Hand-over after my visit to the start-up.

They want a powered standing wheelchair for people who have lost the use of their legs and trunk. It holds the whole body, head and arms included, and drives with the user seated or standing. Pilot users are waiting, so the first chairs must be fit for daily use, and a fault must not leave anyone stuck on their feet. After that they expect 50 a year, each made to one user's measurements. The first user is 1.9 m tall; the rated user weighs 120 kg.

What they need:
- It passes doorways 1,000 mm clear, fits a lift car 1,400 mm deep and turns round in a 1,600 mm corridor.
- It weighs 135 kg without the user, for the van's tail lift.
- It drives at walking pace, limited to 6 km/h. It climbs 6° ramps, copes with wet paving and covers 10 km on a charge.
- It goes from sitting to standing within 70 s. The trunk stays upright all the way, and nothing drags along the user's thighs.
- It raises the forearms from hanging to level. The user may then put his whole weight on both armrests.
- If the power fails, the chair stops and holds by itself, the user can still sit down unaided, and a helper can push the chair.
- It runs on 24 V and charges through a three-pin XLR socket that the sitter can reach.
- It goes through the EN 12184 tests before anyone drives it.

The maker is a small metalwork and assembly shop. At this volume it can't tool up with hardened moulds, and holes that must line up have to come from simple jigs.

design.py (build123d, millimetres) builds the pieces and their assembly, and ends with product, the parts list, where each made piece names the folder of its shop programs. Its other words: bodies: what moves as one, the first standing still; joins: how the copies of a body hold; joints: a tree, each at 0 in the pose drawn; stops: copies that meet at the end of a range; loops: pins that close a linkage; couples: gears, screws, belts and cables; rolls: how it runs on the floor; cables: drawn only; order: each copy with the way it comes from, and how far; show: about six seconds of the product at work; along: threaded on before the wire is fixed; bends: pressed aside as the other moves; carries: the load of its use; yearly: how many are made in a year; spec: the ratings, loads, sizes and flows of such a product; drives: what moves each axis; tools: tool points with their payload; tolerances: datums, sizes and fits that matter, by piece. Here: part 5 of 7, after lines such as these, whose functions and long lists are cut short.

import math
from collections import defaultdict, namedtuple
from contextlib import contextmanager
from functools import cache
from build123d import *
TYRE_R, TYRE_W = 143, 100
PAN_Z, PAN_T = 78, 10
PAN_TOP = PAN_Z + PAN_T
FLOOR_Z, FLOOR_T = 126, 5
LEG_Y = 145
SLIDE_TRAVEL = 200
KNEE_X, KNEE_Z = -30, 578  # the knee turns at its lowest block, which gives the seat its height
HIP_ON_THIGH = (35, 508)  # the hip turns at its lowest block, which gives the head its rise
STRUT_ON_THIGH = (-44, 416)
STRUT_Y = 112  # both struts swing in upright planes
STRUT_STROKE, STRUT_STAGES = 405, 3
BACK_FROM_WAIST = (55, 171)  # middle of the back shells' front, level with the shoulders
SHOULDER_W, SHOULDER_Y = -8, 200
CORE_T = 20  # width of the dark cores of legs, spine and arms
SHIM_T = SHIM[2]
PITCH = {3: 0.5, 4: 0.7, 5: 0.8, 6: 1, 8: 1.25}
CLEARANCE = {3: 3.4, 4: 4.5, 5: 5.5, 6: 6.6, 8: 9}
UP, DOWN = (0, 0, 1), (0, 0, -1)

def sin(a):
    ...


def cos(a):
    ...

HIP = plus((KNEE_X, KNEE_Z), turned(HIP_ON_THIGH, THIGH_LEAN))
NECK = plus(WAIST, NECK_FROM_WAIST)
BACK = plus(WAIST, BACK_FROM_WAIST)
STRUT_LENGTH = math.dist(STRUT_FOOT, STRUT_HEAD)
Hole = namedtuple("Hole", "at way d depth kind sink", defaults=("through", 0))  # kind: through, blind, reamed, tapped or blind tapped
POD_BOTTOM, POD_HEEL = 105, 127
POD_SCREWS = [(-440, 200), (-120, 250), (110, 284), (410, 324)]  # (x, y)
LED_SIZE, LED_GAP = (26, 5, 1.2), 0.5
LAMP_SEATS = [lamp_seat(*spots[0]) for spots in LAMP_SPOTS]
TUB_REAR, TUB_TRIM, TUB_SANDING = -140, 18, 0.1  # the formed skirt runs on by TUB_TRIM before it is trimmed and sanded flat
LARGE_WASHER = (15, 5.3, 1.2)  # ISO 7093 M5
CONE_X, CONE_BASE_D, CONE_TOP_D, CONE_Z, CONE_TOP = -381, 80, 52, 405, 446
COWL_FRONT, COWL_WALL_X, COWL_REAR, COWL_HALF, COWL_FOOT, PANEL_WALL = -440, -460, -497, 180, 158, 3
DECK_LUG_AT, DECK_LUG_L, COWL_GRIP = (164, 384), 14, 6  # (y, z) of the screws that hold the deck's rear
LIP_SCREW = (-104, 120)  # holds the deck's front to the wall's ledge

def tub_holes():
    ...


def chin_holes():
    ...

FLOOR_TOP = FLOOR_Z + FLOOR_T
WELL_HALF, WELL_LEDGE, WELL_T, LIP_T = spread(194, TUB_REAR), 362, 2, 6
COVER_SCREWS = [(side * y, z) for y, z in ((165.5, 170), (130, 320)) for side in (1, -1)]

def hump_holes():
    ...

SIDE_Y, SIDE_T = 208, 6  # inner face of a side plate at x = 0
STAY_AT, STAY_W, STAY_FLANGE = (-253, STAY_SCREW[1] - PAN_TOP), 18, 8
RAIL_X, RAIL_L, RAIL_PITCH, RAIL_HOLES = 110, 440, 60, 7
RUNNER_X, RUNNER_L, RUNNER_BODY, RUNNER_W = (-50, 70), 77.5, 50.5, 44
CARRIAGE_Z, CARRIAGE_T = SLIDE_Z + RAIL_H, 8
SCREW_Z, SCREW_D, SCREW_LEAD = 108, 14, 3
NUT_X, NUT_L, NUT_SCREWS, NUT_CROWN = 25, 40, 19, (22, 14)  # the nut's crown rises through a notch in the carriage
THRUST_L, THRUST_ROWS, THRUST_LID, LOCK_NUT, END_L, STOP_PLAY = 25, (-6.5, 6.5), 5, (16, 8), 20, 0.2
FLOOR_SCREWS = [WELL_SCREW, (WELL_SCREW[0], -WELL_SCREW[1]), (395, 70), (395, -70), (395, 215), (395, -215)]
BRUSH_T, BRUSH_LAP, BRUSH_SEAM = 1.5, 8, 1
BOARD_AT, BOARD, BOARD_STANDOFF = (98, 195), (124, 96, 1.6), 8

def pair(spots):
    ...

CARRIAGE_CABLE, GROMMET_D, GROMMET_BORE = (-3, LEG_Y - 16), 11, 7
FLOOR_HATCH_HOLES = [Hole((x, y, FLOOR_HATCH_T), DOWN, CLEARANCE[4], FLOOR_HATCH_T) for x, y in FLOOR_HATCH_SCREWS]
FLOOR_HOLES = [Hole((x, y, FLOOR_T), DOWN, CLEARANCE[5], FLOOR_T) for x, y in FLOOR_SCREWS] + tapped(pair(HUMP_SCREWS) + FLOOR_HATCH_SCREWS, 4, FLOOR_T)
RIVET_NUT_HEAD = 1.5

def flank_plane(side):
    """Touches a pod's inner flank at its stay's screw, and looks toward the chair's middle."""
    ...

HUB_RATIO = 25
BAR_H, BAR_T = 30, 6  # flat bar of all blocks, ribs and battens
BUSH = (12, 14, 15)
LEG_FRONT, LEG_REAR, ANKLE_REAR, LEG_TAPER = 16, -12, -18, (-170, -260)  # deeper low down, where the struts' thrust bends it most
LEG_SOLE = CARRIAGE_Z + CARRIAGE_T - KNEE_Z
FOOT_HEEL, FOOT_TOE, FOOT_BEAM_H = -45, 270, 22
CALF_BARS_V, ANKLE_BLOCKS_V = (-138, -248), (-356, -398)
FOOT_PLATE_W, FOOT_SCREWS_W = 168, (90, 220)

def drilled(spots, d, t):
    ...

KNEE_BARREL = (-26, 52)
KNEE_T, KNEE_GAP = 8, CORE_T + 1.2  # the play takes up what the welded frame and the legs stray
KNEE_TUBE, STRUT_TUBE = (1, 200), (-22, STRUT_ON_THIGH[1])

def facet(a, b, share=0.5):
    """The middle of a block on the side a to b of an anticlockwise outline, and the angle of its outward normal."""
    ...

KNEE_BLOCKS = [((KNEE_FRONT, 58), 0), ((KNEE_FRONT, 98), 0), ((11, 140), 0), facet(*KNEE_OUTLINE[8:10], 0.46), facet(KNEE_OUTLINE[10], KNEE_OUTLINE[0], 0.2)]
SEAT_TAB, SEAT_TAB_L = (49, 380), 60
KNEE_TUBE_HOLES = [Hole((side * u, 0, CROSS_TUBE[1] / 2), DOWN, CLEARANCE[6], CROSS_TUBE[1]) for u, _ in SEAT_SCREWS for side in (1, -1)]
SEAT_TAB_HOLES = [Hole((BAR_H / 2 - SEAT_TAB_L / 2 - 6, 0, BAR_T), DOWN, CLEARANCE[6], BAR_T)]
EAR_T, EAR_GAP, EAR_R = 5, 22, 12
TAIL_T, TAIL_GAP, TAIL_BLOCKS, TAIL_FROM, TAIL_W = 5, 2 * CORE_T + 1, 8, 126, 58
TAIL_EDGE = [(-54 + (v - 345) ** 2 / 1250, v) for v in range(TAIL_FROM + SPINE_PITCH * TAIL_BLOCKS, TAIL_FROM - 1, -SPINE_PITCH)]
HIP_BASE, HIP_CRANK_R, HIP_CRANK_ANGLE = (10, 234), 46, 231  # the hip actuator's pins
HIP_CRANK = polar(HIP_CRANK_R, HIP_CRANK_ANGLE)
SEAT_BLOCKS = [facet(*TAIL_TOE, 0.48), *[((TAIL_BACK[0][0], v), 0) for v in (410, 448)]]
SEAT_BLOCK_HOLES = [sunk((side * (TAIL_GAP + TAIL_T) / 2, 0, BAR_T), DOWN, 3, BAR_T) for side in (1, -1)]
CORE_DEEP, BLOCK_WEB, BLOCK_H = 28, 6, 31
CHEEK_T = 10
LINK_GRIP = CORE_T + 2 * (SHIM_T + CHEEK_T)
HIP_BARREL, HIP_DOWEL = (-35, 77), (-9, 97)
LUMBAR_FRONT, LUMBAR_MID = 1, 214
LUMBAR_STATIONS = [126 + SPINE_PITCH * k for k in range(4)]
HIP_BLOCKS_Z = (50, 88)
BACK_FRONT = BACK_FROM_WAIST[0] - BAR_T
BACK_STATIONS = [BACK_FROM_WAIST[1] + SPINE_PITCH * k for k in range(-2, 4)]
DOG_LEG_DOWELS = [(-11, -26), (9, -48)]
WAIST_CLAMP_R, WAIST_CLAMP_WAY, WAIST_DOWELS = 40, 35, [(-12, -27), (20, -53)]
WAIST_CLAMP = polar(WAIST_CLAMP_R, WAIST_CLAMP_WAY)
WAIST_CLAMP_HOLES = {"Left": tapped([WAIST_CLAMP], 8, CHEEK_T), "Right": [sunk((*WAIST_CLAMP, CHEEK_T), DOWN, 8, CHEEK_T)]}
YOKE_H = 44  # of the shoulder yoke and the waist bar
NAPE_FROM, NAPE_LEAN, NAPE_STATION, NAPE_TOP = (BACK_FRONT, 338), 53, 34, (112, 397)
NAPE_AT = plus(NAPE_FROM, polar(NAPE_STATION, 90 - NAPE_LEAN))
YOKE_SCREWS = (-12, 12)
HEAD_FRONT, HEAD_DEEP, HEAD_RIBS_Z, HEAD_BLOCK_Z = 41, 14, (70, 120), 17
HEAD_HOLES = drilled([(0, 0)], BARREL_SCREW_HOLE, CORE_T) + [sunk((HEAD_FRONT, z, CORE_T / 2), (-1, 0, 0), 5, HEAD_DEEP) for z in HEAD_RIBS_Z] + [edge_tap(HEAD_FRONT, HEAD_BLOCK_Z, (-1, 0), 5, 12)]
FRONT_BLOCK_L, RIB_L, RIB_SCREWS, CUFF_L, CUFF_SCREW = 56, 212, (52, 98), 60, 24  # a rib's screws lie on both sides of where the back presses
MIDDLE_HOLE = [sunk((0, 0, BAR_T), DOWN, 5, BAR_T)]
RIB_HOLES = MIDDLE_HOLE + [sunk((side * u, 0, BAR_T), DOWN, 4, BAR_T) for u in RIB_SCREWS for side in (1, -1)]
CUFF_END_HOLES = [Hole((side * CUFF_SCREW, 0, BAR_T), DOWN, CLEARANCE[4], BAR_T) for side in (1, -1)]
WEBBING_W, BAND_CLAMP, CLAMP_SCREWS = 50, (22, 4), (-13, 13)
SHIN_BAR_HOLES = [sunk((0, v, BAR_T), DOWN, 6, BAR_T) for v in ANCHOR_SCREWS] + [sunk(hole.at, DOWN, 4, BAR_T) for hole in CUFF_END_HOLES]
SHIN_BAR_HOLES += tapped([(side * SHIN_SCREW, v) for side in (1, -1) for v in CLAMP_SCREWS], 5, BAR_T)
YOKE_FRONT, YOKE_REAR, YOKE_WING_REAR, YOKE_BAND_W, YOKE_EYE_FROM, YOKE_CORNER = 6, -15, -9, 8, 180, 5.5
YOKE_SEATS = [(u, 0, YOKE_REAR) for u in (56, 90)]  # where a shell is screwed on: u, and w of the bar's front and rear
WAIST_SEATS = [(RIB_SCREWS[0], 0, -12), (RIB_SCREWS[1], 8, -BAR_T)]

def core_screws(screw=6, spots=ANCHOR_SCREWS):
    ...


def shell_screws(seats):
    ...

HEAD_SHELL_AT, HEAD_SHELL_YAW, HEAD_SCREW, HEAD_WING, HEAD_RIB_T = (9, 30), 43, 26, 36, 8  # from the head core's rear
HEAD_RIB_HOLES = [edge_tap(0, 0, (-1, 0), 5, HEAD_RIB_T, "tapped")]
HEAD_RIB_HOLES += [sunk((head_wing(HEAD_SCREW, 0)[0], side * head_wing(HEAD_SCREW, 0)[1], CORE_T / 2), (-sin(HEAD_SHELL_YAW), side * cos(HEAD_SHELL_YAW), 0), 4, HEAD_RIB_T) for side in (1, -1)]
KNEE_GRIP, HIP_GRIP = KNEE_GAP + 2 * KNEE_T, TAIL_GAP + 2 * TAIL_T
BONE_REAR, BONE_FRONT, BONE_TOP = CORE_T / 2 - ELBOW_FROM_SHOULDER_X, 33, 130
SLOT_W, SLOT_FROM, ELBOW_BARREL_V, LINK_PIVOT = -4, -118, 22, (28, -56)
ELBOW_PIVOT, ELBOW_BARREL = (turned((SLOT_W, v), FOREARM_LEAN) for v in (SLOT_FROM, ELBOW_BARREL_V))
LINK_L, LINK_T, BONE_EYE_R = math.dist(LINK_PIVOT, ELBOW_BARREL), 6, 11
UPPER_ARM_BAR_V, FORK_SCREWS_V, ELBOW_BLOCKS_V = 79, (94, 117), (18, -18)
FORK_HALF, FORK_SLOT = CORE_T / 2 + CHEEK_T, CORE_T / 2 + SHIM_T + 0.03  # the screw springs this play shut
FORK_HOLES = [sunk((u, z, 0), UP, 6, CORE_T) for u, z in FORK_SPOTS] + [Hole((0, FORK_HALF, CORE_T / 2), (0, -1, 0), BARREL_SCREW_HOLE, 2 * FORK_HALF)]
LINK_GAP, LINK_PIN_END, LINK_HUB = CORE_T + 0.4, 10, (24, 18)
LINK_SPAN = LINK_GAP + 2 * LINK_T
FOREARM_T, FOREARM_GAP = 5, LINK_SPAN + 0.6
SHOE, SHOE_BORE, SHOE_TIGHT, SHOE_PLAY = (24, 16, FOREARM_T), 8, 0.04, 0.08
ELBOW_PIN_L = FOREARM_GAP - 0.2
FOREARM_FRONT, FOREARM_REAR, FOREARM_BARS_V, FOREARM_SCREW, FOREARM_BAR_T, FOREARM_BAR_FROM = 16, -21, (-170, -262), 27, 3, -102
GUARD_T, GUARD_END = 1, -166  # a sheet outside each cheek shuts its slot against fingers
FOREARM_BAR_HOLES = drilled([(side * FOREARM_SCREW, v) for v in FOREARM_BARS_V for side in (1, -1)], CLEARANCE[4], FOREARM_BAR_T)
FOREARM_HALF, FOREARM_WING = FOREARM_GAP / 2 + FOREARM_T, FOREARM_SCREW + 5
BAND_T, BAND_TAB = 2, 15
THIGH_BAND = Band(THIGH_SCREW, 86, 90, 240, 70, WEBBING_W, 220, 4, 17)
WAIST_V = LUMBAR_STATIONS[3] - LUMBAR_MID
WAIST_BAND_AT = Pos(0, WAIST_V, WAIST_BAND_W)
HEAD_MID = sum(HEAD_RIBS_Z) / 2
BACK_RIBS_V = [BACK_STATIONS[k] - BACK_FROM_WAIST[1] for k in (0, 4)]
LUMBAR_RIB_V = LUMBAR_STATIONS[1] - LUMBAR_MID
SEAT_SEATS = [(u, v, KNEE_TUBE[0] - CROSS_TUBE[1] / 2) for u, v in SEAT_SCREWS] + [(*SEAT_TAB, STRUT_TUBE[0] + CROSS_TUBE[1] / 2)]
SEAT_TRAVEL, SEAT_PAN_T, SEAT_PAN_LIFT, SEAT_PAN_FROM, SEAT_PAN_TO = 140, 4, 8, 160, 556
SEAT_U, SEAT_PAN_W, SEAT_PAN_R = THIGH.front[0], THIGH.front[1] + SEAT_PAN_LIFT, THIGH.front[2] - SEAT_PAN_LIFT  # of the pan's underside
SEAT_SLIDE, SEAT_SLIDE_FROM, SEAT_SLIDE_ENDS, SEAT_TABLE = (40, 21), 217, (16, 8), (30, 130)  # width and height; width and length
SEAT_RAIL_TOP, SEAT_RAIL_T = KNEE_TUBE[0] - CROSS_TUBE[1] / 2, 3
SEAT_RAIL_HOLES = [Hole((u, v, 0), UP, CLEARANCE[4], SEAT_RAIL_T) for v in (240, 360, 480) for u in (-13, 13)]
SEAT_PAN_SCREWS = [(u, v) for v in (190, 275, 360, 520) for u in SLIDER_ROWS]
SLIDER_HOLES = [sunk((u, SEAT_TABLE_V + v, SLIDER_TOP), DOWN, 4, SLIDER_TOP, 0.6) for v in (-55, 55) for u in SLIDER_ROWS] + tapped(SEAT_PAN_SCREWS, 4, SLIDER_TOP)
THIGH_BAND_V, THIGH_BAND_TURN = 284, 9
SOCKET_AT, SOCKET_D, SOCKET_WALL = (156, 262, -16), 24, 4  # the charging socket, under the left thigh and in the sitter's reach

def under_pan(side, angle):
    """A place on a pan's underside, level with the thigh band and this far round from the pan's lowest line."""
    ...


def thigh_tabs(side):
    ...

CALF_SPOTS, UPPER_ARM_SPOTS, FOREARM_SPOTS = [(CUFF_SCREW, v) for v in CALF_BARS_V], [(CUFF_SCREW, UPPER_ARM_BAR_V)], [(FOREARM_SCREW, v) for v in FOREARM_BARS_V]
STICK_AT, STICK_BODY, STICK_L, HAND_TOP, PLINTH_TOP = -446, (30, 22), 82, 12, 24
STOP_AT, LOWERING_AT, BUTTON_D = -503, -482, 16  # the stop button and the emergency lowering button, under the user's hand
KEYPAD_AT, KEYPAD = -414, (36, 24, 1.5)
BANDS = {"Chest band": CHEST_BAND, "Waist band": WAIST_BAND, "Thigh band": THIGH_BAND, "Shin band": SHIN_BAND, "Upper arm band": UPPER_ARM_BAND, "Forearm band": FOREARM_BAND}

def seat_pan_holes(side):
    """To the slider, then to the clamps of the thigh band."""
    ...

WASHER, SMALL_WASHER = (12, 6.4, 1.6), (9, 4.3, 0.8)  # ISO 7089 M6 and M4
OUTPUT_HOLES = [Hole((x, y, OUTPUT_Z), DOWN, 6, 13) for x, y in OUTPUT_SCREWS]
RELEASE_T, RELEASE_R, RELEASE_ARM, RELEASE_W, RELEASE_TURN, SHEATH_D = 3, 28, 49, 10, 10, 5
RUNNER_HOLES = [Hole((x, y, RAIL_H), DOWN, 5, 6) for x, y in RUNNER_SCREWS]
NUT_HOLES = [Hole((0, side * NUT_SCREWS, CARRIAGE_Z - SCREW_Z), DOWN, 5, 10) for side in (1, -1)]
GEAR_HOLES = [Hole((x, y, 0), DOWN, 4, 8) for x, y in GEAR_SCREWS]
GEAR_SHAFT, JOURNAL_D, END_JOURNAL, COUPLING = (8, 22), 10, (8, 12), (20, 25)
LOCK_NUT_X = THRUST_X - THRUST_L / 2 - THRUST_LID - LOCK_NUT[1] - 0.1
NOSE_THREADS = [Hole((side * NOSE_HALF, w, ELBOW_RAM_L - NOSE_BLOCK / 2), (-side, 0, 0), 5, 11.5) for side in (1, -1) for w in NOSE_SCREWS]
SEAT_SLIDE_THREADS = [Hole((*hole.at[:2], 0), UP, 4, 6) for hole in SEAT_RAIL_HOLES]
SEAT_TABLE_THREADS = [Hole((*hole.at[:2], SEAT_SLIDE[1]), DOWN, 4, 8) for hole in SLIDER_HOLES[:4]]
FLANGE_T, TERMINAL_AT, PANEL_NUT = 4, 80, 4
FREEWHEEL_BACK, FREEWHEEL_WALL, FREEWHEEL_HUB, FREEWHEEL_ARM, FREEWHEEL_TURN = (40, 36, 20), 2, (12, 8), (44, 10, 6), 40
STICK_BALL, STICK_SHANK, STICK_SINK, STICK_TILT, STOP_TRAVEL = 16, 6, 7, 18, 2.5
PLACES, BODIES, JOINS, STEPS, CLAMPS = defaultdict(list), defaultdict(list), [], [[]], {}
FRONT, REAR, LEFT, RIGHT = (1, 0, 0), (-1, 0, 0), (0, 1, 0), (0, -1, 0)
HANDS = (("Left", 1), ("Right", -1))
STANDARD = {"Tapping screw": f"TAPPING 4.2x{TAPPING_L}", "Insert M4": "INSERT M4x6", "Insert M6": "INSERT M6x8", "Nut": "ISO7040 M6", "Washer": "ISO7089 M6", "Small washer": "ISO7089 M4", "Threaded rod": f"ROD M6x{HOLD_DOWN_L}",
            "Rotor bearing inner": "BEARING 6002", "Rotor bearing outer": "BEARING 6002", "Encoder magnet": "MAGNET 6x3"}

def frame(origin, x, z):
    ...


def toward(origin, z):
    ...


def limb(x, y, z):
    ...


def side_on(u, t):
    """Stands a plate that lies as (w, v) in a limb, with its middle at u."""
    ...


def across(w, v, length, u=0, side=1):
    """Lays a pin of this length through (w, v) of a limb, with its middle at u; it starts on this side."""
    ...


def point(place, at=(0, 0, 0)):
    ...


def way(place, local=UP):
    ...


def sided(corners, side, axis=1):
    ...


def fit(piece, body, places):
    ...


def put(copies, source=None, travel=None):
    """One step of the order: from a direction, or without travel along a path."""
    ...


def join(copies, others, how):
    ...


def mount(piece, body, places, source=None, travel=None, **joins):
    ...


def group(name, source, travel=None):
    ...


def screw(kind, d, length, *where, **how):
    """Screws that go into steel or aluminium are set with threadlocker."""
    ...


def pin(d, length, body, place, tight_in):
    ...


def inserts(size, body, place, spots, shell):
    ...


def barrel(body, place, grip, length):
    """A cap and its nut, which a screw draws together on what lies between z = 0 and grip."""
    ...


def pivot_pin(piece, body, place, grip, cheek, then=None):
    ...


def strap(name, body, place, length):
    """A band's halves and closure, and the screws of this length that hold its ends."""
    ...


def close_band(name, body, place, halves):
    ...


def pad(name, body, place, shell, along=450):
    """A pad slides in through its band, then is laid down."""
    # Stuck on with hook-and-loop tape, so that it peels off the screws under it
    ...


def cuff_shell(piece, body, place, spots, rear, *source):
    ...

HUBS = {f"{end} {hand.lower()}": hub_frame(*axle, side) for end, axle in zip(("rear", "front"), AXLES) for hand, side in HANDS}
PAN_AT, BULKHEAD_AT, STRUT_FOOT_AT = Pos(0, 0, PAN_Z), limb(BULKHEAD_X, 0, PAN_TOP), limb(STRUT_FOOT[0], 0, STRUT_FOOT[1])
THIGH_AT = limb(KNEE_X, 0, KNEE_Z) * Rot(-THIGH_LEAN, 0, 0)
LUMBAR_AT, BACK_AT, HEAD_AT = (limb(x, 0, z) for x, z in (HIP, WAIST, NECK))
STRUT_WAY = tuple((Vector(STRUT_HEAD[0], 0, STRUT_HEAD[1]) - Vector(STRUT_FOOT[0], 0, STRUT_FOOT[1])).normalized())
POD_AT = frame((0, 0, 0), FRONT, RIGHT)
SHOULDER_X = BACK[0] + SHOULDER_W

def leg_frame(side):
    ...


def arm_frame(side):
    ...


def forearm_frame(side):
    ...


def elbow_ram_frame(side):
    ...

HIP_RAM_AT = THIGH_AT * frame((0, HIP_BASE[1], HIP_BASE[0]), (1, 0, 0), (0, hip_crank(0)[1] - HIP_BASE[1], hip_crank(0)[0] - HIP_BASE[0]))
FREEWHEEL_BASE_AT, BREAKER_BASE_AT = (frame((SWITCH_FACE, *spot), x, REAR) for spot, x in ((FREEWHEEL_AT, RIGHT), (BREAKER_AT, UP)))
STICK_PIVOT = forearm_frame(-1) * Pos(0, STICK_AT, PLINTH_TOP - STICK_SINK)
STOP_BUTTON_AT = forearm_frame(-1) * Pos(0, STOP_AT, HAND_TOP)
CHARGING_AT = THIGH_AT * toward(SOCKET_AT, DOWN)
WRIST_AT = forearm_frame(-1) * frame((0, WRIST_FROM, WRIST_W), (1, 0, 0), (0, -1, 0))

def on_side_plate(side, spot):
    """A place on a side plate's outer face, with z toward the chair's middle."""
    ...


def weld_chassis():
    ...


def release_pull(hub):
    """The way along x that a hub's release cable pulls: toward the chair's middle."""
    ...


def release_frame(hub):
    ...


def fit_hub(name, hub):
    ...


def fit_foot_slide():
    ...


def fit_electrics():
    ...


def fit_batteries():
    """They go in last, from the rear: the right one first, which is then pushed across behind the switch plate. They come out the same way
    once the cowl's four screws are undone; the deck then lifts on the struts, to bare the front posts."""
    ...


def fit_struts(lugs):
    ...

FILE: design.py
def fit_bodywork():
    for piece, holes, source, travel in (("Tub", tub_holes(), UP, 520), ("Chin", chin_holes(), DOWN, 40)):
        mount(piece, "base", Pos(), source, travel)
        mount("Large washer", "base", [toward(hole.at, source) for hole in holes], source, 30)
        screw("Button screw", 5, 12, "base", Pos(), holes, lift=LARGE_WASHER[2])
    mount("Floor spacer", "base", [Pos(x, y, PAN_TOP) for x, y in FLOOR_SCREWS], UP, 20)
    floor_at = Pos(0, 0, FLOOR_Z)
    floor = mount("Floor", "base", floor_at, UP, 480)
    mount("Slot brush", "base", [Pos(0, side * LEG_Y, FLOOR_TOP + BRUSH_T / 2) * Rot(90 - side * 90, 0, 0) for side in (1, -1)], UP, 480, glue=floor)
    screw("Button screw", 5, 50, "base", floor_at, FLOOR_HOLES[2: len(FLOOR_SCREWS)])
    mount("Floor hatch", "base", Pos(0, 0, FLOOR_TOP), UP, 20)
    screw("Button screw", 4, 6, "base", Pos(0, 0, FLOOR_TOP), FLOOR_HATCH_HOLES)
    with group("footwell wall", UP, 480):
        wall = mount("Footwell wall", "base", Pos())
        mount("Clinch nut", "base", [limb(TUB_REAR, *spot) for spot in COVER_SCREWS], REAR, 10, crimp=wall)
    screw("Button screw", 5, 50, "base", floor_at, FLOOR_HOLES[:2], lift=WELL_T, path=[[0, 0, 80], [44, 0, 0], [0, 0, 500]])
    mount("Motor cover", "base", Pos(), [[0, 0, 60], [60, 0, 0], [0, 0, 440]])
    screw("Button screw", 4, 8, "base", Pos(), hump_holes())
    for hand, side in HANDS:
        seats = [Pos(x, side * y, POD_BOTTOM) for x, y in POD_SCREWS]
        mount("Pod spacer", "base", [Pos(x, side * y, PAN_TOP) for x, y in POD_SCREWS], UP, 20)
        with group(f"{hand} pod", UP, 320):
            pod = mount(f"{hand} pod", "base", POD_AT)
            mount("Rivet nut", "base", [seat * Rot(180, 0, 0) for seat in seats], DOWN, 20, crimp=pod)
            flank, root = flank_plane(side).location, on_side_plate(side, STAY_AT)
            mount("Rivet nut", "base", flank, way(flank), 20, crimp=pod)
            stay = mount(f"{hand} pod stay", "base", Pos(), way(flank), 20)
            inserts(6, "base", root, [(0, 0, 0)], stay)
            mount("Compression limiter", "base", flank * Pos(0, 0, RIVET_NUT_HEAD), way(flank), 12)
            mount("Washer", "base", flank * Pos(0, 0, RIVET_NUT_HEAD + STAY_FLANGE), way(flank), 10)
            screw("Cap screw", 6, 25, "base", flank, [Hole((0, 0, RIVET_NUT_HEAD + STAY_FLANGE), DOWN, 6, STAY_FLANGE)], lift=WASHER[2])
            for lamp, seat in zip(("tail", "head"), LAMP_SEATS):
                strip_at = POD_AT * Pos(0, 0, -(1 + side) * seat.origin.Z) * seat.location * Pos(0, 0, LED_GAP)
                with group(f"{hand} {lamp} lamp", way(strip_at), 30):
                    lens = mount(f"{hand} {lamp} lamp", "base", POD_AT)
                    mount("LED strip", "base", strip_at, way(strip_at, DOWN), 20, glue=lens)
                join(lens, pod, "snap")
        screw("Cap screw", 6, 45, "base", PAN_AT, [Hole((x, side * y, 0), UP, 6, PAN_T) for x, y in POD_SCREWS])
        screw("Button screw", 6, 16, "base", root, [Hole((0, 0, SIDE_T), DOWN, 6, SIDE_T)])
    with group("deck", [[0, 0, 24], [c * STRUT_LENGTH for c in STRUT_WAY]]):
        deck = mount("Deck", "base", Pos())
        lip = mount("Hood lip", "base", Pos(), DOWN, 60, glue=deck)
        inserts(4, "base", Pos(0, 0, WELL_LEDGE) * Rot(180, 0, 0), pair([LIP_SCREW]), lip)
        for _, side in HANDS:
            y, z = side * DECK_LUG_AT[0], DECK_LUG_AT[1]
            lug = mount("Deck lug", "base", Pos(COWL_FRONT + DECK_LUG_L / 2, y, z) * Rot(0, 0, 90 - side * 90), DOWN, 60, glue=deck)
            inserts(4, "base", toward((COWL_FRONT, y, z), REAR), [(0, 0, 0)], lug)
    STEPS[-1][-1]["aside"] = slid = {copy: [SLIDE_TRAVEL, 0, 0] for copy in BODIES["legs"]}  # the foot slide is run forward
    screw("Button screw", 4, 8, "base", Pos(), [Hole((x, y, WELL_LEDGE - WELL_T), UP, 4, WELL_T) for x, y in pair([LIP_SCREW])], path=[[0, 0, -60], [40, 0, 0], [0, 0, 500]])
    for hand, side in HANDS:
        mount(f"{hand} strut foot", "base", Pos(CONE_X, side * STRUT_Y), STRUT_WAY, STRUT_LENGTH, glue=deck)
    cover_at = limb(TUB_REAR + WELL_T, 0, 0)
    mount("Service cover", "base", cover_at, [[110, 0, 0], [0, 0, 440]])
    STEPS[-1][-1]["aside"] = slid
    screw("Button screw", 4, 8, "base", cover_at, drilled(COVER_SCREWS, CLEARANCE[4], WELL_T))


def dress_legs():
    for side in (1, -1):
        leg, sole_at = leg_frame(side), Pos(KNEE_X + FOOT_PLATE_W, side * LEG_Y, KNEE_Z + LEG_SOLE + FOOT_BEAM_H)
        mount("Foot plate", "legs", sole_at, UP, 20)
        screw("Button screw", 5, 16, "legs", sole_at, [Hole((w - FOOT_PLATE_W, 0, 6), DOWN, 5, 6) for w in FOOT_SCREWS_W])
        shell = cuff_shell("Calf shell", "legs", leg, CALF_SPOTS, LEG_FRONT, [[-4, 0, 0], [0, 0, 380]])
        shin_at, cuff_at = (leg * Pos(0, v, LEG_FRONT) for v in CALF_BARS_V)
        mount("Shin bar", "legs", shin_at, FRONT, 30)
        screw("Countersunk screw", 6, 16, "legs", shin_at, SHIN_BAR_HOLES[:2])
        screw("Countersunk screw", 4, 12, "legs", shin_at, SHIN_BAR_HOLES[2:4])
        station("legs", cuff_at, "Cuff bar", False)
        screw("Button screw", 4, 12, "legs", cuff_at, CUFF_END_HOLES)
        for v in ANKLE_BLOCKS_V:
            station("legs", leg * Pos(0, v, LEG_FRONT), "Front block", False)
        strap("Shin band", "legs", shin_at * Pos(0, 0, BAR_T), 12)
        pad("Calf pad", "legs", leg, shell)


def station(body, place, piece, blocked=True):
    """A block or rib on a core's front, screwed to the core or through it to a spine block."""
    if blocked:
        mount("Spine block", body, place * frame((0, -BLOCK_H / 2, 0), (1, 0, 0), (0, 1, 0)), way(place, DOWN), 30)
    mount(piece, body, place, way(place), 30)
    screw("Countersunk screw", 5, 40 if blocked else 16, body, place, MIDDLE_HOLE)


def clamped_link(body, next_core, pivot, cheeks, dowel_d, dowels, clamps):
    """Two cheeks, pinned to the core below, that are squeezed on the next core through two friction shims at each clamp; the barrel is the first."""
    cheeks = [mount(cheek, body, pivot * side_on(side * (LINK_GRIP - CHEEK_T) / 2, CHEEK_T), way(pivot, (side, 0, 0)), 20)[0] for cheek, side in zip(cheeks, (1, -1))]
    for spot in dowels:
        pin(dowel_d, 40, body, pivot * across(*spot, 40), cheeks + BODIES[body][:1])
    shims = mount("Friction shim", body, [pivot * side_on(side * (CORE_T + SHIM_T) / 2, SHIM_T) * Pos(*spot) for spot in clamps for side in (1, -1)], UP, 50)
    core = mount(*next_core, pivot * side_on(0, CORE_T), UP, 60)
    barrel(body, pivot * across(0, 0, LINK_GRIP), LINK_GRIP, 55)
    CLAMPS[next_core[1]] = shims[:1] + core


def spine_shell(piece, body, place, spots):
    with group(piece, way(place, DOWN), 70):
        shell = mount(piece, body, place)
        inserts(4, body, place, spots, shell)
    return shell


def fit_elbow(hand, side):
    """The bone, and what moves the forearm's frame on it."""
    upper, lower, link, slider = (f"{hand.lower()} {name}" for name in ("upper arm", "forearm", "elbow link", "elbow rod"))
    arm, forearm, ram_at = arm_frame(side), forearm_frame(side), elbow_ram_frame(side)
    left, right, wrist = way(arm, (1, 0, 0)), way(arm, (-1, 0, 0)), way(forearm, (0, -1, 0))
    bone = mount("Upper arm bone", upper, arm * side_on(0, CORE_T))
    mount("Bush", upper, [arm * across(*spot, BUSH[2]) for spot in (ELBOW_PIVOT, LINK_PIVOT)], left, 20, press=bone)
    aim = math.degrees(math.atan2(ELBOW_BARREL[1] - LINK_PIVOT[1], ELBOW_BARREL[0] - LINK_PIVOT[0]))
    links_at = [arm * Pos(0, LINK_PIVOT[1], LINK_PIVOT[0]) * side_on(edge * (LINK_GAP + LINK_T) / 2, LINK_T) * Rot(0, 0, aim) for edge in (1, -1)]
    link_pin = mount("Link pin", link, arm * across(*LINK_PIVOT, 0), left, 30)
    first = mount("Elbow link", link, links_at[0], left, 10, press=link_pin)
    with group(f"{hand} link hub", right, 10):
        hub = mount("Link hub", link, arm * across(*ELBOW_BARREL, 0))
        for edge, source in ((1, left), (-1, right)):
            mount("Bush", link, arm * across(*ELBOW_BARREL, BUSH[2], edge * (LINK_SPAN - BUSH[2] - 1) / 2), source, 20, press=hub)
    join(hub, first, "press")
    mount("Elbow link", link, links_at[1], right, 10, press=link_pin + hub)
    mount("Elbow sleeve", lower, arm * across(*ELBOW_BARREL, FOREARM_GAP), left, 35)
    put(fit("Elbow actuator case", lower, ram_at) + fit("Elbow actuator rod", slider, ram_at), wrist, 30)
    with group(f"{hand} forearm frame", wrist, 360):
        bar = mount("Forearm bar", lower, forearm * Pos(0, 0, FOREARM_FRONT))
        cheeks = mount("Forearm cheek", lower, [forearm * side_on(edge * (FOREARM_GAP + FOREARM_T) / 2, FOREARM_T) for edge in (1, -1)], way(forearm, DOWN), 10, weld=bar)
        if side < 0:
            mount("Wrist block", lower, WRIST_AT, way(forearm, DOWN), 30, weld=cheeks)
    elbow_pin = mount("Elbow pin", slider, arm * across(*ELBOW_PIVOT, 0), left, 46)
    for edge, source in ((1, left), (-1, right)):
        mount("Elbow shoe", slider, forearm * Pos(0, SLOT_FROM, SLOT_W) * side_on(edge * (ELBOW_PIN_L + SHOE[2]) / 2, SHOE[2]) * Rot(0, 0, 90), source, 10, press=elbow_pin)
        mount("Elbow guard", lower, forearm * side_on(edge * (FOREARM_HALF + GUARD_T / 2), GUARD_T), source, 10)
    grip = 2 * (FOREARM_HALF + GUARD_T)
    barrel(lower, arm * across(*ELBOW_BARREL, grip), grip, 60)
    screw("Button screw", 5, 16, lower, ram_at, NOSE_THREADS, lift=FOREARM_T + GUARD_T)
    for v in ELBOW_BLOCKS_V:
        mount("Front block", upper, arm * Pos(0, v, BONE_FRONT), FRONT, 30)
        screw("Countersunk screw", 5, 20, upper, arm * Pos(0, v, BONE_FRONT), MIDDLE_HOLE)


def fit_arm(hand, side):
    upper, lower, arm, forearm = f"{hand.lower()} upper arm", f"{hand.lower()} forearm", arm_frame(side), forearm_frame(side)
    fork_at, bar_at = limb(SHOULDER_X - CORE_T / 2, side * SHOULDER_Y, BACK[1]), arm * Pos(0, UPPER_ARM_BAR_V, BONE_FRONT)
    with group(f"{hand} arm", (0, side, 0), 50):
        fit_elbow(hand, side)
        shell = cuff_shell(f"{hand} upper arm shell", upper, arm, UPPER_ARM_SPOTS, BONE_FRONT)
        mount(f"{hand} shoulder fork", upper, fork_at, REAR, 30)
        screw("Countersunk screw", 6, 35, upper, fork_at, [hole._replace(at=(side * hole.at[0], *hole.at[1:])) for hole in FORK_HOLES[:2]])
        CLAMPS[upper] = mount("Friction shim", upper, [Pos(SHOULDER_X, side * SHOULDER_Y, BACK[1] + z) for z in (CORE_T / 2, -CORE_T / 2 - SHIM_T)], REAR, 30)
        mount("Cuff bar", upper, bar_at, FRONT, 30)
        screw("Countersunk screw", 5, 20, upper, bar_at, MIDDLE_HOLE)
        strap("Upper arm band", upper, bar_at * Pos(0, 0, BAR_T), 16)
        pad("Upper arm pad", upper, arm, shell)
        shell = cuff_shell(f"{hand} forearm shell", lower, forearm, FOREARM_SPOTS, FOREARM_FRONT)
        screw("Button screw", 4, 10, lower, forearm * Pos(0, 0, FOREARM_FRONT), FOREARM_BAR_HOLES[2:])
        strap("Forearm band", lower, forearm * Pos(0, FOREARM_BARS_V[0], FOREARM_FRONT + FOREARM_BAR_T), 12)
        pad("Forearm pad", lower, forearm, shell, -350)
        if side < 0:
            tube = mount("Wrist tube", lower, WRIST_AT, way(WRIST_AT), 100, glue=["Wrist block-1"])
            pod = mount("Hand pod", lower, forearm, way(forearm, (0, -1, 0)), 50, glue=tube)
            for fixed, moving, body, seat, pivot in (("Joystick base", "Joystick", "joystick", STICK_PIVOT * Pos(0, 0, STICK_SINK), STICK_PIVOT), ("Stop switch", "Stop button", "stop button", STOP_BUTTON_AT, STOP_BUTTON_AT)):
                case = fit(fixed, lower, seat)
                put(case + fit(moving, body, pivot), way(forearm), 30)
                join(case, pod, "glue")
            mount("Lowering button", lower, forearm * Pos(0, LOWERING_AT, HAND_TOP), way(forearm), 30, glue=pod)
            mount("Keypad", lower, forearm * Pos(0, KEYPAD_AT, PLINTH_TOP) * Rot(0, 0, 180), way(forearm), 10, glue=pod)
    barrel(upper, toward((SHOULDER_X, side * SHOULDER_Y, BACK[1] + FORK_HALF), DOWN), 2 * FORK_HALF, 55)


def fit_trunk():
    core = mount("Lumbar core", "lumbar", LUMBAR_AT * side_on(0, CORE_T))
    mount("Bush", "lumbar", LUMBAR_AT * across(0, 0, BUSH[2]), LEFT, 20, press=core)
    cheeks_at = [LUMBAR_AT * side_on(side * (CORE_T + CHEEK_T) / 2, CHEEK_T) for side in (1, -1)]
    cheeks = mount("Hip cheek", "lumbar", cheeks_at[0], LEFT, 20)
    crank_pin = mount("Crank pin", "lumbar", LUMBAR_AT * across(*HIP_CRANK, 0), RIGHT, 20, press=cheeks)
    put(fit("Hip actuator case", "hip case", HIP_RAM_AT) + fit("Hip actuator rod", "hip rod", HIP_RAM_AT), RIGHT, 40)
    cheeks = cheeks + mount("Hip cheek", "lumbar", cheeks_at[1], RIGHT, 20, press=crank_pin)
    pin(6, 40, "lumbar", LUMBAR_AT * across(*HIP_DOWEL, 40), cheeks + core)
    barrel("lumbar", LUMBAR_AT * across(*HIP_BARREL, 2 * FORK_HALF), 2 * FORK_HALF, 55)
    for z in HIP_BLOCKS_Z:
        station("lumbar", LUMBAR_AT * Pos(0, z, LUMBAR_FRONT), "Front block", False)
    for z in LUMBAR_STATIONS[:3]:
        station("lumbar", LUMBAR_AT * Pos(0, z, LUMBAR_FRONT), "Rib" if z - LUMBAR_MID == LUMBAR_RIB_V else "Front block")
    lumbar_at, back_at = LUMBAR_AT * Pos(0, LUMBAR_MID, LUMBAR_FRONT + BAR_T), limb(BACK[0], 0, BACK[1])
    bar_at = Pos(HIP[0] + LUMBAR_FRONT + BAR_T, 0, HIP[1] + LUMBAR_STATIONS[3] - YOKE_H / 2)
    mount("Waist bar", "lumbar", bar_at, FRONT, 20)
    screw("Countersunk screw", 6, 25, "lumbar", bar_at, core_screws())
    spots = [(u, LUMBAR_RIB_V, -BAR_T) for u in RIB_SCREWS] + [(u, WAIST_V, rear) for u, _, rear in WAIST_SEATS]
    shells = [spine_shell(f"{hand} lumbar shell", "lumbar", lumbar_at, sided(spots, side, 0)) for hand, side in HANDS]
    screw("Countersunk screw", 4, 12, "lumbar", lumbar_at * Pos(0, LUMBAR_RIB_V, -BAR_T), RIB_HOLES[1:])
    screw("Countersunk screw", 4, 20, "lumbar", bar_at, shell_screws(WAIST_SEATS))
    strap("Waist band", "lumbar", lumbar_at * WAIST_BAND_AT, 16)
    for (hand, _), shell in zip(HANDS, shells):
        pad(f"{hand} lumbar pad", "lumbar", lumbar_at, shell)

    clamped_link("lumbar", ("Back core", "back"), BACK_AT, ("Left waist cheek", "Right waist cheek"), 8, WAIST_DOWELS, [(0, 0), WAIST_CLAMP])
    screw("Countersunk screw", 8, 40, "lumbar", BACK_AT * side_on((CHEEK_T - LINK_GRIP) / 2, CHEEK_T), WAIST_CLAMP_HOLES["Right"])
    for z in BACK_STATIONS:
        v = z - BACK_FROM_WAIST[1]
        if v:
            station("back", BACK_AT * Pos(0, z, BACK_FRONT), "Rib" if v in BACK_RIBS_V else "Front block")
        else:  # behind the yoke, a flat block keeps up the row
            station("back", BACK_AT * Pos(0, z, BACK_FRONT - CORE_DEEP) * Rot(0, 180, 0), "Front block", False)
    station("back", BACK_AT * Pos(0, NAPE_AT[1], NAPE_AT[0]) * Rot(NAPE_LEAN, 0, 0), "Front block")
    station("back", BACK_AT * Pos(0, NAPE_TOP[1], NAPE_TOP[0]), "Front block", False)
    yoke_at = Pos(BACK[0], 0, BACK[1] - YOKE_H / 2)
    mount("Shoulder yoke", "back", yoke_at, FRONT, 20)
    screw("Countersunk screw", 8, 25, "back", yoke_at, core_screws(8, YOKE_SCREWS))
    spots = [(u, 0, rear) for u, _, rear in YOKE_SEATS] + [(u, v, -BAR_T) for v in BACK_RIBS_V for u in RIB_SCREWS]
    shells = [spine_shell(f"{hand} back shell", "back", back_at, sided(spots, side, 0)) for hand, side in HANDS]
    screw("Countersunk screw", 4, 20, "back", yoke_at, shell_screws(YOKE_SEATS))
    for v in BACK_RIBS_V:
        screw("Countersunk screw", 4, 12, "back", back_at * Pos(0, v, -BAR_T), RIB_HOLES[1:])
    strap("Chest band", "back", back_at * Pos(0, 0, YOKE_BAND_W), 20)
    for (hand, _), shell in zip(HANDS, shells):
        pad(f"{hand} back cushion", "back", back_at, pad(f"{hand} back pad", "back", back_at, shell))

    clamped_link("back", ("Head core", "head"), HEAD_AT, ["Link cheek"] * 2, 6, DOG_LEG_DOWELS, [(0, 0)])
    station("head", HEAD_AT * Pos(0, HEAD_BLOCK_Z, HEAD_FRONT), "Front block", False)
    ribs_at = [Pos(NECK[0] + HEAD_FRONT - HEAD_DEEP, 0, NECK[1] + z - CORE_T / 2) for z in HEAD_RIBS_Z]
    mount("Head rib", "head", ribs_at, REAR, 40)
    screw("Countersunk screw", 5, 20, "head", HEAD_AT * side_on(0, CORE_T), HEAD_HOLES[1:3])
    for k, (hand, side) in enumerate(HANDS):
        place = HEAD_AT * Pos(side * HEAD_SHELL_AT[1], HEAD_MID, HEAD_FRONT - HEAD_DEEP + HEAD_SHELL_AT[0]) * Rot(0, side * (HEAD_SHELL_YAW - 90), 0)
        shell = spine_shell(f"{hand} head shell", "head", place, [(side * HEAD_SCREW, z - HEAD_MID, -HEAD_RIB_T) for z in HEAD_RIBS_Z])
        for rib_at in ribs_at:
            screw("Countersunk screw", 4, 16, "head", rib_at, HEAD_RIB_HOLES[1 + k: 2 + k])
        pad(f"{hand} head pad", "head", place, shell)
    for hand, side in HANDS:
        fit_arm(hand, side)


def on_edge(u, spot, angle):
    """Lays a flat bar on a plate's edge, whose outward normal has this angle from w toward v."""
    return THIGH_AT * frame((u, spot[1], spot[0]), (1, 0, 0), (0, sin(angle), cos(angle)))


def fit_thighs():
    forward, backward = way(THIGH_AT), way(THIGH_AT, DOWN)
    knee_tube_at = THIGH_AT * Pos(0, KNEE_TUBE[1], KNEE_TUBE[0])
    knee_tube = mount("Knee tube", "thighs", knee_tube_at)
    tail = mount("Tail cheek", "thighs", [THIGH_AT * side_on(side * (TAIL_GAP + TAIL_T) / 2, TAIL_T) for side in (1, -1)], backward, 40, weld=knee_tube)
    strut_tube = mount("Strut tube", "thighs", THIGH_AT * Pos(0, STRUT_TUBE[1], STRUT_TUBE[0]), LEFT, 170, weld=tail)
    for a, b in zip(TAIL_EDGE, TAIL_EDGE[1:]):
        place = on_edge(0, *facet(a, b))
        mount("Tail block", "thighs", place, way(place), 10, weld=tail)
    for side in (1, -1):
        cheeks = mount("Knee cheek", "thighs", [THIGH_AT * side_on(side * LEG_Y + edge * (KNEE_GAP + KNEE_T) / 2, KNEE_T) for edge in (1, -1)], way(THIGH_AT, (0, -1, 0)), 20, weld=knee_tube)
        mount("Knee spacer", "thighs", THIGH_AT * across(*KNEE_BARREL, KNEE_GAP, side * LEG_Y), backward, 40, weld=cheeks)
        for spot, angle in KNEE_BLOCKS:
            place = on_edge(side * LEG_Y, spot, angle)
            mount("Knee block", "thighs", place, way(place), 10, weld=cheeks)
        mount("Strut ear", "thighs", [THIGH_AT * Pos(0, STRUT_ON_THIGH[1], STRUT_ON_THIGH[0]) * side_on(side * STRUT_Y + edge * (EAR_GAP + EAR_T) / 2, EAR_T) for edge in (1, -1)], backward, 20, weld=strut_tube)
        mount("Seat tab", "thighs", seat_tab_frame(side), forward, 10, weld=strut_tube)
        mount("Seat rail", "thighs", seat_slide_frame(side) * Pos(0, 0, -SEAT_RAIL_T), [way(THIGH_AT, (0, 26, 0)), way(THIGH_AT, (0, 0, 60))], weld=knee_tube + strut_tube)
    for side in (1, -1):
        barrel("thighs", THIGH_AT * across(*KNEE_BARREL, KNEE_GRIP, side * LEG_Y, side), KNEE_GRIP, 50)
    with group("trunk", forward, 80):
        fit_trunk()
    for spot in (HIP_ON_THIGH, HIP_BASE):
        pivot_pin("Frame pin", "thighs", THIGH_AT * across(*spot, HIP_GRIP), HIP_GRIP, tail[0])
    for spot, angle in SEAT_BLOCKS:
        place = on_edge(0, spot, angle)
        mount("Seat block", "thighs", place, way(place), 10)
        screw("Countersunk screw", 3, 10, "thighs", place, SEAT_BLOCK_HOLES)
    for k, (hand, side) in enumerate(HANDS):
        seat, slide_at = f"{hand.lower()} seat", seat_slide_frame(side)
        put(fit(f"{hand} seat slide", "thighs", slide_at) + fit("Seat table", seat, slide_at), forward, 40)
        screw("Button screw", 4, 8, "thighs", slide_at * Pos(0, 0, -SEAT_RAIL_T), SEAT_RAIL_HOLES)
        with group(f"{hand} thigh shell", backward, 90):
            shell = mount(f"{hand} thigh shell", "thighs", THIGH_AT)
            inserts(6, "thighs", THIGH_AT, [(side * u, v, w) for u, v, w in SEAT_SEATS], shell)
            mount(f"{hand} thigh cap", "thighs", THIGH_AT, way(THIGH_AT, (0, 1, 0)), 10, glue=shell)
            if side > 0:
                mount("Charging socket", "thighs", CHARGING_AT, backward, 40)
                mount("Socket nut", "thighs", CHARGING_AT * Pos(0, 0, -SOCKET_WALL - PANEL_NUT), forward, 50)
        screw("Button screw", 6, 30, "thighs", knee_tube_at, KNEE_TUBE_HOLES[k::2])
        screw("Button screw", 6, 16, "thighs", seat_tab_frame(side), SEAT_TAB_HOLES)
        fit_seat(hand, side, seat)

def fit_seat(hand, side, seat):
    forward, slider_at, holes = way(THIGH_AT), seat_slide_frame(side) * Pos(0, 0, SEAT_SLIDE[1]), seat_pan_holes(side)
    mount("Seat slider", seat, slider_at, forward, 20)
    screw("Countersunk screw", 4, 12, seat, slider_at, SLIDER_HOLES[:4], lift=-0.6)
    band_at = THIGH_AT * under_pan(side, THIGH_BAND_TURN) * Pos(0, 0, SEAT_PAN_R - (SEAT_PAN_R + BAND_T) * cos(THIGH_BAND.tilt))
    with group(f"{hand} seat", forward, 40):
        pan = mount(f"{hand} seat pan", seat, THIGH_AT)
        halves = [mount("Thigh band", seat, turn, way(turn, (1, 0, -0.2)), 60)[0] for turn in (band_at, band_at * Rot(0, 0, 180))]
        mount("Thigh clamp", seat, [THIGH_AT * tab * Pos(0, 0, -BAND_T - BAND_CLAMP[1]) for tab in thigh_tabs(side)], way(band_at, DOWN), 10)
        screw("Countersunk screw", 4, 10, seat, THIGH_AT, holes[len(SEAT_PAN_SCREWS):])
    screw("Countersunk screw", 4, 10, seat, THIGH_AT, holes[: len(SEAT_PAN_SCREWS)], lift=-0.3)
    close_band("Thigh band", seat, band_at, halves)
    pad(f"{hand} thigh cushion", seat, THIGH_AT, pad(f"{hand} thigh pad", seat, THIGH_AT, pan))


def seat_slide_frame(side):
    return THIGH_AT * Pos(side * SEAT_U, 0, SEAT_RAIL_TOP)


def seat_tab_frame(side):
    return THIGH_AT * frame((side * SEAT_TAB[0], SEAT_TAB[1] - SEAT_TAB_HOLES[0].at[0], SEAT_SEATS[1][2]), (0, 1, 0), UP)


def assemble():
    lugs = weld_chassis()
    for name, hub in HUBS.items():
        fit_hub(name, hub)
    fit_foot_slide()
    fit_electrics()
    fit_struts(lugs)
    fit_bodywork()
    fit_batteries()
    dress_legs()
    with group("exoskeleton", STRUT_WAY, 80):
        fit_thighs()
    for side, outer in ((1, 1), (-1, 4)):
        pivot_pin("Knee pin", "thighs", THIGH_AT * across(0, 0, KNEE_GRIP, side * LEG_Y, side), KNEE_GRIP, f"Knee cheek-{outer}")
        pivot_pin("Strut pin", "thighs", THIGH_AT * across(*STRUT_ON_THIGH, HIP_GRIP, side * STRUT_Y, side), HIP_GRIP, f"Strut ear-{outer}", then=way(THIGH_AT, (0, 0, -40)))


assemble()


# ---------------------------------------------------------------- materials and ratings
ALUMINIUM, STRONG_ALUMINIUM, STEEL = "aluminium 6061-T6", "aluminium 7075-T6", "structural steel S355"
TEAL, GREY, BLACK = "#1f5f7f paint", "#9a9c9e plastic", "black paint"


def handed(*names):
    return [f"{hand} {name}" for name in names for hand, _ in HANDS]


MADE = [
    (["Pan", "Side plate", "Bulkhead", "Bridge", "Cross beam", "Strut lug", "Hub bracket", "Battery stop", "Motor plate", "Floor post"], ALUMINIUM, BLACK),
    (["Floor", "Foot carriage", "Head core", "Barrel cap"], ALUMINIUM, "#1d1e20 anodised aluminium"),
    (["Leg", "Lumbar core", "Back core", "Hip cheek", "Link cheek", "Shoulder yoke", "Waist bar", "Upper arm bone", *handed("waist cheek", "shoulder fork")], STRONG_ALUMINIUM, "#1d1e20 anodised aluminium"),
    (["Front block", "Seat block", "Cuff bar", "Head rib"], ALUMINIUM, "#77797c anodised aluminium"),
    (["Battery clamp"], "phenolic laminate", "#5a3a22 plastic"),
    (["Rib"], STRONG_ALUMINIUM, "#77797c anodised aluminium"),
    (["Spine block"], "aluminium 6063-T6", "#77797c anodised aluminium"),
    (["Hub housing", "Hub sleeve", "Drive plate", "Floor spacer", "Pod spacer", "Seat slider"], ALUMINIUM, "aluminium"),
    (["Band clamp", "Thigh clamp", "Shin bar"], STEEL, "zinc steel"),
    (["Elbow guard"], "steel DC01", BLACK),
    (["Footwell wall", "Service cover", "Floor hatch"], "aluminium 5052-H32", BLACK),
    (["Rim half", *handed("seat pan")], "aluminium 5052-H32", "aluminium"),
    (["Knee tube", "Strut tube", "Knee cheek", "Knee spacer", "Tail cheek", "Strut ear", "Seat tab", "Seat rail", "Forearm cheek", "Forearm bar", "Wrist block", "Elbow link", "Switch plate"], STEEL, BLACK),
    (["Knee block", "Tail block"], STEEL, "#77797c paint"),
    (["Barrel nut", "Link hub"], "steel C45", "blackened steel"),
    (["Rotor shaft", "Crank pin"], "alloy steel 42CrMo4", "steel"),
    (["Frame pin", "Wrist tube"], "alloy steel 42CrMo4", "blackened steel"),
    (["Knee pin", "Strut pin", "Link pin", "Elbow pin", "Elbow sleeve"], "stainless steel 303", "stainless steel"),
    (["Trunnion bush", "Elbow shoe"], "phosphor bronze", "bronze"),
    (handed("pod"), "HDPE", GREY),
    (["Tub", "Chin", "Deck", "Motor cover"], "ABS", "black plastic"),
    (["Rear cowl", "Hood lip", "Deck lug", "Foot plate", *handed("strut foot", "pod stay")], "PA12", BLACK),
    (["Rear panel", *handed("hatch")], "PA12", "#6d6f72 paint"),
    (["Wheel disc"], "PA12", "silver paint"),
    (["Calf shell", "Hand pod", *handed("head shell", "back shell", "lumbar shell", "thigh shell", "thigh cap", "upper arm shell", "forearm shell")], "PA12", TEAL),
    (handed("tail lamp"), "resin", "#c0281e plastic"),
    (handed("head lamp"), "resin", "clear"),
    (["Upper arm pad", "Forearm pad", *handed("head pad", "back pad", "lumbar pad", "thigh pad", "thigh cushion")], "foam", "#2b2c2e foam"),
    (["Calf pad", *handed("back cushion")], "foam", "#77797c foam"),
    ([*BANDS, *(name.replace("band", "closure") for name in BANDS)], "fabric", "#77797c fabric"),
    (["Control board"], "FR4", "green"),
]


def tapped_in(holes):
    return [{"male": False, "d": hole.d, "pitch": PITCH[hole.d], "from": list(hole.at), "to": list(Vector(hole.at) + Vector(hole.way) * hole.depth)} for hole in holes]


def fine_thread(male, d, start, end):
    return {"male": male, "d": d, "pitch": 1, "from": [0, 0, start], "to": [0, 0, end]}


STRUT_FORCE, HIP_FORCE, ELBOW_FORCE, SEAT_FORCE = 2000, 7000, 2500, 700
BOUGHT = {  # the unit's name: its parts, each with material, finish, grams and threads
    "frameless brushless motor kit 24 V, stator 85 x 23, 2.4 N m, 4.3 N m peak at 60 A, 2750 rpm, with thermistor": {"Motor stator": ("laminated silicon steel", "steel", 291), "Motor winding": ("copper, potted", "copper", 87), "Motor rotor": ("steel ring with neodymium magnets", "nickel", 191)},
    f"two-stage planetary reducer {HUB_RATIO}:1, flange output, 60 N m, 120 N m peak": {"Reducer case": ("steel", "steel", 620), "Reducer input": ("steel", "steel", 40), "Reducer output": ("steel", "steel", 380, tapped_in(OUTPUT_HOLES))},
    "spring-applied brake 4 N m, 24 V, bore 14, 87 x 42.3, flange, with hand release": {
        "Brake body": ("mild steel S235", "zinc steel", 1083), "Brake disc": ("steel hub, aluminium disc with linings", "black", 80), "Brake lever": ("mild steel S235", "zinc steel", 35)},
    "freewheel lever for four Bowden cables, two detents, with drive inhibit switch": {"Freewheel base": ("PA6 and steel", "black plastic", 70), "Freewheel lever": ("PA6", "#c0281e plastic", 14)},
    "sealed ball bearing 61820-2RS C3, 100 x 125 x 13": {"Wheel bearing inner": ("bearing steel", "ground steel", 165), "Wheel bearing outer": ("bearing steel", "ground steel", 142)},
    "on-axis magnetic encoder 12 bit, 5 V, potted": {"Encoder": ("PA6", "black plastic", 12)},
    "parallel key DIN6885 A 5 x 5 x 12, steel C45": {"Key": ("steel C45", "bright steel", 2.1)},
    f"foam-filled tyre {2 * TYRE_R} x {TYRE_W} for a split rim": {"Tyre": ("rubber", "black rubber", 1700)},
    f"profile rail and carriage 20, standard, {RAIL_L} long, 17.8 kN": {"Rail": ("bearing steel", "ground steel", 972), "Runner": ("bearing steel", "ground steel", 300, tapped_in(RUNNER_HOLES))},
    f"lead screw Tr{SCREW_D} x {SCREW_LEAD} with bronze nut block, self-locking, ends turned for BK10 and BF10": {
        "Lead screw": ("steel C45", "steel", 350, [fine_thread(True, JOURNAL_D, LOCK_NUT_X - 0.5, LOCK_NUT_X + 15)]), "Lead nut": ("phosphor bronze", "bronze", 390, tapped_in(NUT_HOLES))},
    "inductive proximity switch 24 V, block 28 x 16 x 14 with slots, 3 mm, side sensing": {"Slide sensor": ("PA6", "black plastic", 14)},
    "sealed harness plug and socket, 8 ways, 13 A, keyed": {"Harness plug": ("PA6 and copper", "black plastic", 25)},
    "brush seal for a slot, self-adhesive frame, nylon bristles": {"Slot brush": ("PA6", "black plastic", 30)},
    "fixed-side screw support BK10 with two angular contact bearings 7000, 6 kN": {"Thrust support": ("steel", "blackened steel", 400)},
    "shaft lock nut M10 x 1 with set screw, for BK10": {"Lock nut": ("steel", "blackened steel", 11, [fine_thread(False, JOURNAL_D, 0, LOCK_NUT[1])])},
    "supported-side screw support BF10 with ball bearing 608": {"End support": ("steel", "blackened steel", 300)},
    "jaw coupling with clamp hubs 8 x 8, 20 x 25, 5 N m": {"Coupling": ("aluminium", "aluminium", 18)},
    "42 mm gear motor 43:1 with encoder, 24 V, 130 rpm, 2.3 N m": {"Slide motor": ("steel and zinc", "steel", 702, tapped_in(GEAR_HOLES)), "Slide motor shaft": ("steel C45", "steel", 12)},
    f"telescopic lead screw actuator 24 V, {STRUT_FORCE} N, 16 mm/s, stroke {STRUT_STROKE}, 130 W brushless motor, self-locking, safety nut, end switches, absolute position sensor, trunnions 12": {
        "Strut case": ("steel", "stainless steel", 1550), "Strut lower stage": ("steel", "chrome", 210), "Strut upper stage": ("steel", "chrome", 200), "Strut rod": ("steel", "chrome", 330)},
    f"linear actuator 24 V, {HIP_FORCE} N, 15 kN at rest, 2 mm/s, stroke 58, 60 W gear motor alongside, self-locking, with CAN driver, absolute position sensor and end switches": {
        "Hip actuator case": ("steel and aluminium", "black paint", 1450), "Hip actuator rod": ("stainless steel 304", "stainless steel", 190)},
    f"in-line linear actuator 24 V, {ELBOW_FORCE} N, 8 kN at rest, 3.5 mm/s, stroke 88, nose mounted, self-locking, with CAN driver, absolute position sensor and end switches": {
        "Elbow actuator case": ("steel and aluminium", "black paint", 520, tapped_in(NOSE_THREADS)), "Elbow actuator rod": ("stainless steel 304", "stainless steel", 150)},
    f"lead screw slide 40 mm, 24 V, {SEAT_FORCE} N, 5.5 mm/s, stroke {SEAT_TRAVEL}, table on two ball carriages, gear motor on either side, self-locking, with CAN driver and absolute position sensor": {
        **{name: ("steel and aluminium", "black paint", 950, tapped_in(SEAT_SLIDE_THREADS)) for name in handed("seat slide")}, "Seat table": ("steel", "steel", 260, tapped_in(SEAT_TABLE_THREADS))},
    "wrapped composite bush 12 x 14 x 15": {"Bush": ("mild steel strip with sintered bronze and PTFE lining", "tin-plated steel", 4.6)},
    "shaft circlip DIN 471 12 x 1, groove 11.5 x 1.1": {"Circlip": ("spring steel", "blackened spring steel", 0.5)},
    "blind rivet nut M6, flat head, sheet 0.5-3, steel": {"Rivet nut": ("zinc steel", "zinc steel", 4.3, tapped_in([Hole((0, 0, -7.5), DOWN, 6, 6.5)]))},
    "brass board standoff M3 x 8, male-female": {"Standoff": ("brass", "brass", 1.8, [*tapped_in([Hole((0, 0, BOARD_STANDOFF), DOWN, 3, 6)]), {**tapped_in([Hole((0, 0, 0), DOWN, 3, 6)])[0], "male": True}])},
    "self-adhesive EPDM sponge strip 100 x 8 x 8": {"Battery packer": ("rubber EPDM", "black rubber", 3)},
    "sealed gel battery 12 V, 55 Ah": {"Battery": ("lead and PP", "#3a3c3f plastic", 18000)},
    "rubber boot for a battery post and its lug": {"Terminal boot": ("rubber", "black rubber", 5)},
    "battery post clamp with 150 A fuse and insulating cover, 32 V": {"Link fuse": ("PA6 and copper", "black plastic", 45)},
    "dual motor controller 24 V, 2 x 60 A, CAN, brushless or brushed, with brake and lamp outputs": {"Motor controller": ("aluminium", "black anodised aluminium", 420)},
    "DC contactor 24 V coil, 150 A": {"Contactor": ("PA6 and copper", "black plastic", 300)},
    "circuit breaker and main switch 24 V, 120 A": {"Circuit breaker": ("PA6 and copper", "black plastic", 110)},
    "fuse block 32 V with minus bar and cover: 70, 70, 30 and 15 A switched, 15 and 5 A unswitched": {"Fuse block": ("PA6 and copper", "black plastic", 260)},
    "emergency lowering supply 24 V, 2 Ah NiMH, 20 A for 2 min, with its own charger, fuse, relay and blocking diode": {"Reserve supply": ("NiMH cells in ABS", "black plastic", 620)},
    "flush push button 16 mm, momentary, 1 NO, 2 A, sealed": {"Lowering button": ("aluminium", "aluminium", 10)},
    "membrane keypad 36 x 24, six keys and charge gauge, self-adhesive": {"Keypad": ("PET", "#2b2c2e plastic", 2)},
    "self-clinching nut M4 for 2 mm sheet, hole 5.4, zinc steel": {"Clinch nut": ("zinc steel", "zinc steel", 0.7, tapped_in([Hole((0, 0, 1.4), DOWN, 4, 3.4)]))},
    "XLR charging socket 24 V, 12 A, three pins, the third for drive inhibit": {"Charging socket": ("zinc", "nickel", 30, [fine_thread(True, SOCKET_D, 0, -12)])},
    "panel nut M24 x 1": {"Socket nut": ("brass", "nickel", 10, [fine_thread(False, SOCKET_D, 0, PANEL_NUT)])},
    f"rubber grommet {GROMMET_BORE} x {GROMMET_D}, one flange": {"Grommet": ("rubber", "black rubber", 0.5)},
    "oblong rubber grommet for an opening 70 x 36, one flange": {"Window grommet": ("rubber", "black rubber", 5)},
    "large or penny washer ISO7093 M4, 12 x 1, zinc steel": {"Band washer": ("zinc steel", "zinc steel", 0.8)},
    "large or penny washer ISO7093 M5, 15 x 1.2, zinc steel": {"Large washer": ("zinc steel", "zinc steel", 1.4)},
    "compression limiter M6, 9 x 6.6 x 8, zinc steel": {"Compression limiter": ("zinc steel", "zinc steel", 1.8)},
    "diamond-coated friction shim 26 x 8.4 x 0.3, friction 0.6": {"Friction shim": ("spring steel", "nickel", 1.1)},
    "LED strip 24 V 1 W": {"LED strip": ("FR4", "white plastic", 1)},
    "two-axis Hall joystick 24 V, CAN, spring-centred, with keypad port": {"Joystick base": ("PA6", "black rubber", 35), "Joystick": ("PA6", "black plastic", 25)},
    "stop button 16 mm, latching, 2 NC, 3 A": {"Stop switch": ("stainless steel 304", "stainless steel", 14), "Stop button": ("PA6", "#c0281e plastic", 1)},
}
PIECES = {name: {"folder": name.lower().replace(" ", "_"), "material": material, "finish": finish} for names, material, finish in MADE for name in names}
PIECES |= {name: {"bought": unit, **dict(zip(("material", "finish", "grams", "threads"), data))} for unit, parts in BOUGHT.items() for name, data in parts.items()}
PIECES |= {name: {"bought": standard} for name, standard in STANDARD.items()}
PIECES["Slot brush"]["flexible"] = True

JOINTS, STOPS, LOOPS, COUPLES, DRIVES = [], [], [], [], []
USER_KG = 120
MOTOR_TORQUE, MOTOR_PEAK, GEAR_YIELD, WHEEL_RPM = 2.4, 4.3, 0.94, 110
GEAR_TORQUE, GEAR_RPM, SCREW_YIELD = 2.3, 130, 0.36
OVERLOAD = 1.5


def joint(name, kind, fixed, moving, at, axis, span=None, stops=(), **more):
    JOINTS.append({"name": name, "type": kind, "on": fixed, "moves": moving, "at": at, "axis": axis, **({"range": span} if span else {}), **more})
    STOPS.extend({"joint": name, "at": end, "between": copies} for end, copies in zip(span or (), stops))


def drive(name, by, rated, peak, speed):
    DRIVES.append({"joint": name, "by": by, "rated": round(rated), "peak": round(peak), "speed": speed, "brake": True})


def ram_drive(name, copies, newtons, reach, swing, speed):
    """Rated at the shortest lever of its swing; reach is the distance between the two pivots at an angle."""
    lever = min(abs(reach(a + 1) - reach(a)) for a in range(swing)) / math.radians(1) / 1000
    drive(name, copies, newtons * lever, OVERLOAD * newtons * lever, speed)


joint("freewheel", "hinge", "base", "freewheel lever", point(FREEWHEEL_BASE_AT), REAR, [0, FREEWHEEL_TURN], [["Freewheel lever-1", "Freewheel base-1"]] * 2, holds_by=["Freewheel base-1", "Freewheel lever-1"])
for k, (name, hub) in enumerate(HUBS.items(), 1):
    joint(f"{name} wheel", "hinge", "base", f"{name} wheel", point(hub), LEFT)
    joint(f"{name} rotor", "hinge", "base", f"{name} rotor", point(hub), LEFT)
    COUPLES.append({"follows": f"{name} rotor", "drive": f"{name} wheel", "ratio": HUB_RATIO, "between": [f"Reducer input-{k}", f"Reducer output-{k}"], "unit": True})
    drive(f"{name} wheel", [f"Motor stator-{k}", f"Motor rotor-{k}"], MOTOR_TORQUE * HUB_RATIO * GEAR_YIELD, MOTOR_PEAK * HUB_RATIO * GEAR_YIELD, 6 * WHEEL_RPM)
    joint(f"{name} release", "hinge", "base", f"{name} release", point(release_frame(hub)), (0, release_pull(hub), 0), [0, RELEASE_TURN], [[f"Brake lever-{k}", f"Brake body-{k}"]] * 2)
    COUPLES.append({"follows": f"{name} release", "drive": "freewheel", "ratio": RELEASE_TURN / FREEWHEEL_TURN, "cable": True})

joint("foot slide", "slide", "base", "legs", [RUNNER_X[0], LEG_Y, CARRIAGE_Z], FRONT, [0, SLIDE_TRAVEL], [["Lead nut-1", "Thrust support-1"], ["Foot carriage-1", "End support-1"]])
joint("lead screw", "hinge", "base", "lead screw", [NUT_X, 0, SCREW_Z], FRONT)
COUPLES.append({"follows": "lead screw", "drive": "foot slide", "ratio": 360 / SCREW_LEAD, "between": ["Lead screw-1", "Lead nut-1"], "unit": True})
SLIDE_FORCE = 2 * math.pi * GEAR_TORQUE * SCREW_YIELD * 1000 / SCREW_LEAD
drive("foot slide", ["Slide motor-1", "Slide motor shaft-1"], SLIDE_FORCE, OVERLOAD * SLIDE_FORCE, GEAR_RPM * SCREW_LEAD / 60)
joint("knee", "hinge", "legs", "thighs", [KNEE_X, LEG_Y, KNEE_Z], RIGHT)
